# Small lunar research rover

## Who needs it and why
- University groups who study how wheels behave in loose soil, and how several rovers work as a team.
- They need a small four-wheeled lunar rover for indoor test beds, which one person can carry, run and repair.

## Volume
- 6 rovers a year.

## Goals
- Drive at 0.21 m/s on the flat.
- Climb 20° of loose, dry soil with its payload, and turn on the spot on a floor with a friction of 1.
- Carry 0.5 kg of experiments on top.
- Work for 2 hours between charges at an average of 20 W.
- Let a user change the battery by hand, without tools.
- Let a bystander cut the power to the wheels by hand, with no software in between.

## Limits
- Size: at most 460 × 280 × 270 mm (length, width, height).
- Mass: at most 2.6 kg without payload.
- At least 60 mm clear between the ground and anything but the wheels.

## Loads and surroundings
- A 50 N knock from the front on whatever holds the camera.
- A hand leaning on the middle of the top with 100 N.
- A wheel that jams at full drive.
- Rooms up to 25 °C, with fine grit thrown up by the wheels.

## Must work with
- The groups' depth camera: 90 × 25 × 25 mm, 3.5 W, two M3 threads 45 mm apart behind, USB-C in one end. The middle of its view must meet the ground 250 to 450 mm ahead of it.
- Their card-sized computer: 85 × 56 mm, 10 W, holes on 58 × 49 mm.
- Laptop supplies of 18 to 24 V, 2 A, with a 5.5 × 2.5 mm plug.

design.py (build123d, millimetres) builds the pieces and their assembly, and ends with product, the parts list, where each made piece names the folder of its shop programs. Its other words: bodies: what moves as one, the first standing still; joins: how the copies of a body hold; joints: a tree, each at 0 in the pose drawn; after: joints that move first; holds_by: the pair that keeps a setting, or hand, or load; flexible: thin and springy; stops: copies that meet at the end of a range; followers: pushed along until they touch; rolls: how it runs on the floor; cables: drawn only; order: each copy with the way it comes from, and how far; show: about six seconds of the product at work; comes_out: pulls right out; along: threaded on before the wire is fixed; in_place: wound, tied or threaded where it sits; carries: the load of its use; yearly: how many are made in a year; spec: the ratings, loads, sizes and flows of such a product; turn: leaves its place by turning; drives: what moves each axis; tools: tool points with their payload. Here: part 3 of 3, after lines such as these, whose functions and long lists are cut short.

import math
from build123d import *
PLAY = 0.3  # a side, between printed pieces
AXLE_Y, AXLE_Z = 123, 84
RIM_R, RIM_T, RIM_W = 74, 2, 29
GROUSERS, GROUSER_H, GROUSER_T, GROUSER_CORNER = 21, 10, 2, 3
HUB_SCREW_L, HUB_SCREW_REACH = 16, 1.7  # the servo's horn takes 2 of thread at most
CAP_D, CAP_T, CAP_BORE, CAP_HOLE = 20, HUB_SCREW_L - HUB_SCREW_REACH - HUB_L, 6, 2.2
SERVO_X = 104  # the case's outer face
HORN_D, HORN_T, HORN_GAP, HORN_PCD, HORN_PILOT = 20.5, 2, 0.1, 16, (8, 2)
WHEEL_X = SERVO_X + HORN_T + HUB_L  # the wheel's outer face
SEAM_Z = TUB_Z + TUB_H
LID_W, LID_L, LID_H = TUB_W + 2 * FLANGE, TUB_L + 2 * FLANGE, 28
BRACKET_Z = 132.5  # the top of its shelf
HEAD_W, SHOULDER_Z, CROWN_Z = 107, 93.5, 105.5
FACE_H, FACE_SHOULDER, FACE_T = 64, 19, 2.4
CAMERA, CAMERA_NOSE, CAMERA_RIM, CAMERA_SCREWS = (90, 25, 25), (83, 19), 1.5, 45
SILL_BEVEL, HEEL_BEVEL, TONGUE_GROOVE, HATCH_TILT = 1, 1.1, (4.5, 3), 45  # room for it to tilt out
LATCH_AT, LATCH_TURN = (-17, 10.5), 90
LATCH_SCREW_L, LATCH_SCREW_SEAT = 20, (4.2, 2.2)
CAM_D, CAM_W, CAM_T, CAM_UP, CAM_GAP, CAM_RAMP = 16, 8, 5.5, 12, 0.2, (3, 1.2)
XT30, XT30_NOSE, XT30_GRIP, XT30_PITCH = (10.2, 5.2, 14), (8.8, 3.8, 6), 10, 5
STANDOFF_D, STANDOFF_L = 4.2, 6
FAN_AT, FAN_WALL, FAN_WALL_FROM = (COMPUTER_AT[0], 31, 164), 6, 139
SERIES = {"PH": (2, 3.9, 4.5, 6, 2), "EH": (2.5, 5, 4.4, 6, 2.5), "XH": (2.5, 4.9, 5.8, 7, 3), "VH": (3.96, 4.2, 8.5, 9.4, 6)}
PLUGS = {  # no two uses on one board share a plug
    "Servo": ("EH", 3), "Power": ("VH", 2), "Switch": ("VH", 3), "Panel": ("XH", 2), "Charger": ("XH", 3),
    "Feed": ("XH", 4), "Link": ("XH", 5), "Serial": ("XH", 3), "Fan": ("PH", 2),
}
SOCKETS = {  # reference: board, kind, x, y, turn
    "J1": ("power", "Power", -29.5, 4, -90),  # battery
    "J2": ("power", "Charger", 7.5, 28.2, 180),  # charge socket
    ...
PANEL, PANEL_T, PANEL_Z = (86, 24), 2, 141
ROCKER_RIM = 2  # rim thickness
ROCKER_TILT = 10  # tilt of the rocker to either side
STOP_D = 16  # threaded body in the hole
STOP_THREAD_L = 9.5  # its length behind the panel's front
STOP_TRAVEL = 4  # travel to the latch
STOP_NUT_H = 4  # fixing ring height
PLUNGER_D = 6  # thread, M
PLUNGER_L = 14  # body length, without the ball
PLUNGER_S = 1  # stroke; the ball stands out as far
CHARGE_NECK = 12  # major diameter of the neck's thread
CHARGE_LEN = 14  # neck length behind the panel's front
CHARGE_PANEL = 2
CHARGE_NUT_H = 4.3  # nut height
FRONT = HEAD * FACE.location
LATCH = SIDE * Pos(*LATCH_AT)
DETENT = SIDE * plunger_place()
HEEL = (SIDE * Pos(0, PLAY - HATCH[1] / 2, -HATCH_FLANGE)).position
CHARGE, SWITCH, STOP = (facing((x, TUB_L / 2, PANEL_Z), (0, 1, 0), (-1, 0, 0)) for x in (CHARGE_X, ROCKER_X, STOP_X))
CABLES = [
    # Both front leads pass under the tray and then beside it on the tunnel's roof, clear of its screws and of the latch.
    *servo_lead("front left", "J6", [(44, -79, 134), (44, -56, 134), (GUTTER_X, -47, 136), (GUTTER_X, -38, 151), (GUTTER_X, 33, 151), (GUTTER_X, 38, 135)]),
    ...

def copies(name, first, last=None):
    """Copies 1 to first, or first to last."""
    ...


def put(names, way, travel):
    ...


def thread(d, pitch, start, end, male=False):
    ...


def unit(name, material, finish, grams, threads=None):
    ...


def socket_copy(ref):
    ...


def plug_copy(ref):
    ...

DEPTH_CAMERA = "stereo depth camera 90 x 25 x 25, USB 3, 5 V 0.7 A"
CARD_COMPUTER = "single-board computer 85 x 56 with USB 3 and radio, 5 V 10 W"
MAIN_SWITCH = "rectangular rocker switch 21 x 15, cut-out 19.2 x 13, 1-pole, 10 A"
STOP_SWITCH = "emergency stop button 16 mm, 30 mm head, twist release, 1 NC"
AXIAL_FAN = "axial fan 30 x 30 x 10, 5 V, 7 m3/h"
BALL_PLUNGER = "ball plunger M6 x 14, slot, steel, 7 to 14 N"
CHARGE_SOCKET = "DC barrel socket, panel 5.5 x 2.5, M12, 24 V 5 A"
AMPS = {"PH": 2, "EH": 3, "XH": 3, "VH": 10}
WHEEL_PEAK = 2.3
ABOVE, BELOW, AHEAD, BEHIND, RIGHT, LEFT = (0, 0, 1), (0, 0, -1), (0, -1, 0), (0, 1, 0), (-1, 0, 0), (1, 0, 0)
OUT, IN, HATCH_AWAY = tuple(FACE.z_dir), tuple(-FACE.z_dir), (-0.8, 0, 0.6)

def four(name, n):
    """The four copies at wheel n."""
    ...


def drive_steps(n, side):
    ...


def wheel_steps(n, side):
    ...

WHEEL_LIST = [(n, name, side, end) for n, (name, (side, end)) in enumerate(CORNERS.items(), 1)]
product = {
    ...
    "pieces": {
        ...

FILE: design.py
        "Camera case": unit(DEPTH_CAMERA, "aluminium", "aluminium", 70, [thread(3, 0.5, (s * CAMERA_SCREWS / 2, 0, -CAMERA[2]), (s * CAMERA_SCREWS / 2, 0, 4 - CAMERA[2])) for s in (-1, 1)]),
        "Camera glass": unit(DEPTH_CAMERA, "glass", "#1b1b22 plastic", 2),
        "Camera plug": unit("low-profile angled USB-C plug, 6.5 high, moulded on the camera's 4 mm cable, 3 A", "PVC", "black plastic", 4),
        "Supply plug": unit("angled USB-C plug, moulded on four power wires, 5 A", "PVC", "black plastic", 4),
        "USB plug": unit("USB-A plug, moulded on the camera's 4 mm cable, 2 A", "PVC", "black plastic", 7),
        "Computer": unit(CARD_COMPUTER, "FR4", "#1d6b3a plastic", 32),
        "Computer ports": unit(CARD_COMPUTER, "steel", "nickel", 16),
        "Computer heat sink": unit("aluminium heat sink 44 x 34 x 15 with thermal adhesive, 3.3 K/W in air at 2 m/s", "aluminium", "black anodised aluminium", 25),
        "Fan": unit(AXIAL_FAN, "pbt, glass-filled", "black plastic", 5.2),
        "Fan rotor": unit(AXIAL_FAN, "pbt, glass-filled, on a steel ring magnet", "dark grey plastic", 3.6),
        "Lid mesh": unit("stainless steel wire mesh, 0.25 mm openings, 0.16 mm wire, cut to 39 x 39", "stainless steel", "stainless steel", 1.2),
        "Detent": unit(BALL_PLUNGER, "mild steel", "blackened steel", 2.4, [thread(PLUNGER_D, 1, (0, 0, -PLUNGER_L), (0, 0, 0), True)]),
        "Detent ball": unit(BALL_PLUNGER, "hardened steel", "hardened steel", 0.2),
        "Header plug": unit("crimp housing 2 x 20, 2.54 mm, all contacts fitted, with a keying plug", "PA6", "black plastic", 5),
        "Antenna": unit("self-adhesive film antenna 2.4 and 5 GHz, 40 x 12, with coaxial lead", "PET", "black plastic", 1),
        "Battery": unit("lithium polymer battery pack 3S, 11.1 V 5000 mAh, hard case 96 x 47 x 34, with protection and balancing board and thermistor", "ABS", "#23468c plastic", 350),
        "Battery plug": unit("XT30 plug on the battery's leads, 15 A", "PA6", "yellow plastic", 1.2),
        "Battery socket": unit("XT30 socket with solder cups, 15 A", "PA6", "yellow plastic", 1.2),

        **{f"{kind} {part}": unit(f"JST {series} {what}, {count} ways, {AMPS[series]} A", "PA6", "white plastic", round(count * SERIES[series][0] / 10, 1))
           for kind, (series, count) in PLUGS.items() for part, what in (("socket", "board header"), ("plug", "crimp plug"))},
        "Main switch": unit(MAIN_SWITCH, "pa66", "black plastic", 3),
        "Main switch rocker": unit(MAIN_SWITCH, "pa66", "black plastic", 1),
        "Stop button body": unit(STOP_SWITCH, "pa6", "black plastic", 5, [thread(STOP_D, 1, (0, 0, -STOP_THREAD_L), (0, 0, -0.5), True)]),
        "Stop button": unit(STOP_SWITCH, "pa6", "red plastic", 6),
        "Stop button nut": unit(STOP_SWITCH, "pa6", "grey plastic", 1.5, [thread(STOP_D, 1, (0, 0, -PANEL_T - STOP_NUT_H), (0, 0, -PANEL_T))]),
        "Stop button contacts": unit(STOP_SWITCH, "pa6", "grey plastic", 5),
        "Charge socket": unit(CHARGE_SOCKET, "pa6, glass-filled", "black plastic", 2, [thread(CHARGE_NECK, 1, (0, 0, -CHARGE_LEN), (0, 0, 0), True)]),
        "Charge socket contacts": unit(CHARGE_SOCKET, "brass, nickel-plated", "nickel", 0.55),
        "Charge socket nut": unit(CHARGE_SOCKET, "brass, nickel-plated", "nickel", 2.1, [thread(CHARGE_NECK, 1, (0, 0, -CHARGE_PANEL - CHARGE_NUT_H), (0, 0, -CHARGE_PANEL))]),
        "Grommet": {**unit("split rubber grommet for a 12 mm hole, 12 x 5, 3 mm panel", "rubber", "black rubber", 1), "flexible": True},
        "Standoff": {"bought": f"STANDOFF M2.5x{STANDOFF_L}"},
        "Cable tie": {**unit("cable tie 2.5 x 100, nylon, 80 N", "pa66", "black plastic", 0.3), "flexible": True},
        **{f"{use} insert": {"bought": "INSERT M3x5"} for use in ("Leg", "Bracket", "Post", "Neck")},
        **{f"{use} insert": {"bought": "INSERT M2x4"} for use in ("Face", "Latch")},
        "Detent insert": {"bought": "INSERT M6x10"},
        # Hub, latch, foot, leg, bracket and neck screws and the detent have a nylon locking patch, which their names leave out
        **{f"{use} screw": {"bought": size, "finish": "stainless steel"} for size, uses in {
            f"ISO4762 M2x{HUB_SCREW_L}": ("Hub",), f"ISO4762 M2x{LATCH_SCREW_L}": ("Latch",),
            "ISO4762 M3x6": ("Board",), "ISO4762 M3x8": ("Bracket", "Tray"), "ISO4762 M3x10": ("Leg",), "ISO4762 M3x12": ("Neck", "Camera"),
            "ISO7045 M2x6": ("Face",), "ISO7045 M2.5x6": ("Deck",), "ISO7045 M2.5x8": ("Foot",), "ISO10642 M3x8": ("Lid", "Back"), "TAPPING 2.9x16": ("Fan",)}.items() for use in uses},
    },
    "bodies": {
        "frame": ["Tub-1"],
        **{f"{name} wheel": [f"Wheel-{n}", f"Hub cap-{n}", f"Servo horn-{n}", *four("Hub screw", n)] for n, name, _, _ in WHEEL_LIST},
        "hatch": ["Hatch-1", "Detent insert-1", "Detent-1"],
        "detent ball": ["Detent ball-1"],
        "latch": ["Latch lever-1", "Latch cam-1", "Latch insert-1", "Latch screw-1"],
        "rocker": ["Main switch rocker-1"],
        "stop button": ["Stop button-1"],
        "fan rotor": ["Fan rotor-1"],
    },
    "joins": [
        *[[name, "Tub-1", "press"] for name in copies("Leg insert", 16) + copies("Bracket insert", 4) + copies("Post insert", 12)],
        *[[name, "Head shell-1", "press"] for name in copies("Neck insert", 2) + copies("Face insert", 4)],
        ["Latch insert-1", "Latch cam-1", "press"],
        ["Detent insert-1", "Hatch-1", "press"],
        *[[name, "Tray-1", "press"] for name in copies("Standoff", 8)],
        *[[name, "Tub-1", "snap"] for name in copies("Grommet", 4) + ["Main switch-1"]],
        *[[name, "Tub-1", "tie"] for name in copies("Cable tie", 4)],
        ["Battery pad-1", "Tub-1", "glue"],
        *[[name, "Tub-1", "glue"] for name in copies("Battery cushion", 3)],
        ["Antenna-1", "Tub-1", "glue"],
        *[[name, "Lid-1", "glue"] for name in copies("Lid mesh", 8)],
        ["Port plug-1", "Tub-1", "press"],
        ["Computer heat sink-1", "Computer-1", "glue"],
        *[[socket_copy(ref), f"{board.capitalize()} board-1", "solder"] for ref, (board, *_) in SOCKETS.items()],
        *[[plug_copy(ref), socket_copy(ref), "press"] for ref in SOCKETS],
        *[[f"Servo plug-{n + 4}", f"Servo case-{n}", "press"] for n, *_ in WHEEL_LIST],
        ["Camera plug-1", "Camera case-1", "press"],
        ["USB plug-1", "Computer ports-1", "press"],
        ["Header plug-1", "Computer-1", "press"],
        ["Supply plug-1", "Computer-1", "press"],
        ["Battery plug-1", "Battery socket-1", "press"],
        ["Battery socket-1", "Tub-1", "glue"],
    ],
    "joints": [
        *[{"name": name, "type": "hinge", "on": "frame", "moves": f"{name} wheel", "at": [side * (SERVO_X + HORN_T), end * AXLE_Y, AXLE_Z], "axis": [1, 0, 0]} for _, name, side, end in WHEEL_LIST],
        # The hatch has no pin: it tilts on its heel until its tongue is over the sill, and is then lifted away.
        {"name": "hatch", "type": "turn-slide", "on": "frame", "moves": "hatch", "at": list(HEEL), "axis": HATCH_AWAY, "about": AHEAD,
         "range": {"turn": [0, HATCH_TILT], "slide": [0, 60]}, "comes_out": True, "holds_by": "hand", "after": {"latch": LATCH_TURN, "hatch.turn": HATCH_TILT}},
        {"name": "latch", "type": "hinge", "on": "hatch", "moves": "latch", "at": list(LATCH.position), "axis": RIGHT, "range": [0, LATCH_TURN], "holds_by": ["Detent ball-1", "Latch cam-1"]},
        {"name": "detent", "type": "slide", "on": "hatch", "moves": "detent ball", "at": list(DETENT.position), "axis": AHEAD, "range": [0, PLUNGER_S]},
        {"name": "fan", "type": "hinge", "on": "frame", "moves": "fan rotor", "at": list(FAN_AT), "axis": BEHIND},
        {"name": "main switch", "type": "hinge", "on": "frame", "moves": "rocker", "at": list((SWITCH * Pos(0, 0, ROCKER_RIM / 2)).position), "axis": list(SWITCH.y_axis.direction),
         "range": [0, 2 * ROCKER_TILT], "holds_by": ["Main switch-1", "Main switch rocker-1"]},
        {"name": "stop", "type": "slide", "on": "frame", "moves": "stop button", "at": list(STOP.position), "axis": AHEAD, "range": [0, STOP_TRAVEL], "holds_by": ["Stop button body-1", "Stop button-1"]},
    ],
    "stops": [{"joint": "latch", "at": 0, "between": ["Latch cam-1", "Tub-1"]}, {"joint": "latch", "at": LATCH_TURN, "between": ["Latch cam-1", "Hatch-1"]}],
    "followers": [{"joint": "detent", "between": ["Detent ball-1", "Latch cam-1"], "toward": -1}],
    # The servo gives a fifth of its 3.8 N m for good, and 2.3 N m at its limit of 1.3 A; the controller keeps it to 24 rpm, 0.21 m/s.
    "drives": [{"joint": name, "by": [f"Servo case-{n}", f"Servo horn-{n}"], "rated": 0.76, "peak": WHEEL_PEAK, "speed": 144, "brake": False} for n, name, _, _ in WHEEL_LIST],
    "rolls": {"along": AHEAD, "wheels": [[name, f"Wheel-{n}"] for n, name, _, _ in WHEEL_LIST]},
    "tools": [{"on": "Lid-1", "at": [0, 0, SEAM_Z + LID_H], "payload_kg": 0.5}],
    "carries": [{"on": ["Lid-1"], "newtons": 5}],
    "cables": CABLES,
    "order": [
        {"put": ["Tub-1"]},
        put(copies("Post insert", 12), ABOVE, 60),
        put(copies("Bracket insert", 4), AHEAD, 15),
        put(["Battery pad-1"], RIGHT, 130),
        put(copies("Battery cushion", 3), RIGHT, 100),
        {"put": ["Battery socket-1"], "path": [[-XT30[2] - 4, 0, 0], [0, 0, 60]]},
        {"put": ["Antenna-1"], "path": [[-10, 0, 0], [0, 0, 40]]},
        *[step for n, _, side, _ in WHEEL_LIST for step in drive_steps(n, side)],
        put(copies("Grommet", 4), BELOW, 8),
        {"put": copies("Cable tie", 4), "in_place": "tied"},
        {"group": "power", "steps": [{"put": ["Power board-1"]}, put([socket_copy(ref) for ref in SOCKETS if SOCKETS[ref][0] == "power"], ABOVE, 15)]},
        put(["@power"], ABOVE, 80),
        put(copies("Board screw", 4), ABOVE, 80),
        put(["Main switch-1", "Main switch rocker-1"], BEHIND, 30),
        put(["Charge socket-1", "Charge socket contacts-1"], BEHIND, 30),
        put(["Stop button body-1", "Stop button-1"], BEHIND, 30),
        {"put": ["Stop button nut-1", "Charge socket nut-1"], "path": [[0, -20, 0], [0, 0, 40]]},
        {"put": ["Stop button contacts-1"], "path": [[0, -8, 0], [0, 0, 40]]},
        put(["Head bracket-1"], AHEAD, 20),
        put(copies("Bracket screw", 2) + copies("Back screw", 2), AHEAD, 40),
        {"group": "head", "steps": [
            {"put": ["Head shell-1"]},
            put(copies("Neck insert", 2), BELOW, 15),
            put(copies("Face insert", 4), OUT, 15),
            put(["Camera heat sink-1"], OUT, 50),
            {"group": "camera", "steps": [{"put": ["Camera case-1", "Camera glass-1"]}, put(["Camera plug-1"], LEFT, 15)]},
            put(["@camera"], OUT, 50),
            put(copies("Camera screw", 2), IN, 50),
            put(["Faceplate-1"], OUT, 15),
            put(copies("Face screw", 4), OUT, 15)]},
        put(["@head"], ABOVE, 50),
        put(copies("Neck screw", 2), BELOW, 50),
        {"group": "pack", "steps": [{"put": ["Battery sled-1"]}, put(["Battery-1"], ABOVE, 20)]},
        put(["@pack"], RIGHT, 130),
        {"put": ["Battery plug-1"], "path": [[-XT30_NOSE[2] - 1, 0, 0], [0, -4, 0], [-30, 0, 0]]},
        {"group": "door", "steps": [{"put": ["Hatch-1"]}, put(["Detent insert-1"], AHEAD, 15), put(["Detent-1", "Detent ball-1"], AHEAD, 30)]},
        {"put": ["@door"], "turn": {"at": list(HEEL), "axis": AHEAD, "angle": HATCH_TILT}, "path": [[30 * v for v in HATCH_AWAY]]},
        {"group": "cam", "steps": [{"put": ["Latch cam-1"]}, put(["Latch insert-1"], LEFT, 10)]},
        {"put": ["@cam"], "path": [[PLAY, 1, 0], [0, CAM_D / 4, CAM_D / 4 + 1], [0, 0, 60]]},
        put(["Latch lever-1"], RIGHT, 20),
        put(["Latch screw-1"], RIGHT, 30),
        {"group": "tray", "steps": [
            {"put": ["Tray-1"]},
            put(copies("Standoff", 8), BELOW, 15),
            put(["Computer-1", "Computer ports-1"], ABOVE, 20),
            put(["Computer heat sink-1"], ABOVE, 20),
            put(["Supply plug-1"], RIGHT, 15),
            {"group": "controller", "steps": [{"put": ["Controller board-1"]}, put([socket_copy("J11"), socket_copy("J12")], ABOVE, 15)]},
            put(["@controller"], ABOVE, 20),
            put(copies("Deck screw", 8), ABOVE, 30)]},
        put(["@tray"], ABOVE, 40),
        put(copies("Tray screw", 4), ABOVE, 40),
        {"put": ["Fan-1", "Fan rotor-1"], "path": [[0, 6, 0], [0, 0, 40]]},
        put(copies("Fan screw", 2), BEHIND, 25),
        {"put": ["USB plug-1"], "path": [[0, -12, 0], [0, 0, 30]]},
        put([*map(plug_copy, SOCKETS), "Header plug-1"], ABOVE, 60),
        {"put": ["Port plug-1"], "path": [[0, 10, 0], [0, 0, 40]]},
        {"group": "roof", "steps": [{"put": ["Lid-1"]}, put(copies("Lid mesh", 8), BELOW, 40)]},
        put(["@roof"], ABOVE, 70),
        put(copies("Lid screw", 4), ABOVE, 40),
        *[step for n, _, side, _ in WHEEL_LIST for step in wheel_steps(n, side)],
    ],
    "show": [
        {"move": {"main switch": 2 * ROCKER_TILT}, "seconds": 0.4},
        {"move": {"roll": 530}, "seconds": 3},
        {"move": {"roll": 0}, "seconds": 3},
    ],
    "spec": {
        "size": [2 * (WHEEL_X + CAP_T + 2), 2 * (AXLE_Y + RIM_R + GROUSER_H), BRACKET_Z + CROWN_Z], "grams": 2300, "volts": 11.1, "watts": 20, "run_hours": 2,
        "loads": [  # a stalled wheel (all four are alike), a knock on the head, a hand on the lid and on the latch
            {"joint": "front left", "newton_metres": WHEEL_PEAK},
            {"on": "Head shell-1", "newtons": 50, "way": BEHIND, "at": list((FRONT * Pos(0, FACE_H / 2, -FACE_T)).position)},
            {"on": "Lid-1", "newtons": 100, "way": BELOW, "at": [0, 0, SEAM_Z + LID_H]},
            {"joint": "latch", "newtons": 50},
        ],
    },
}
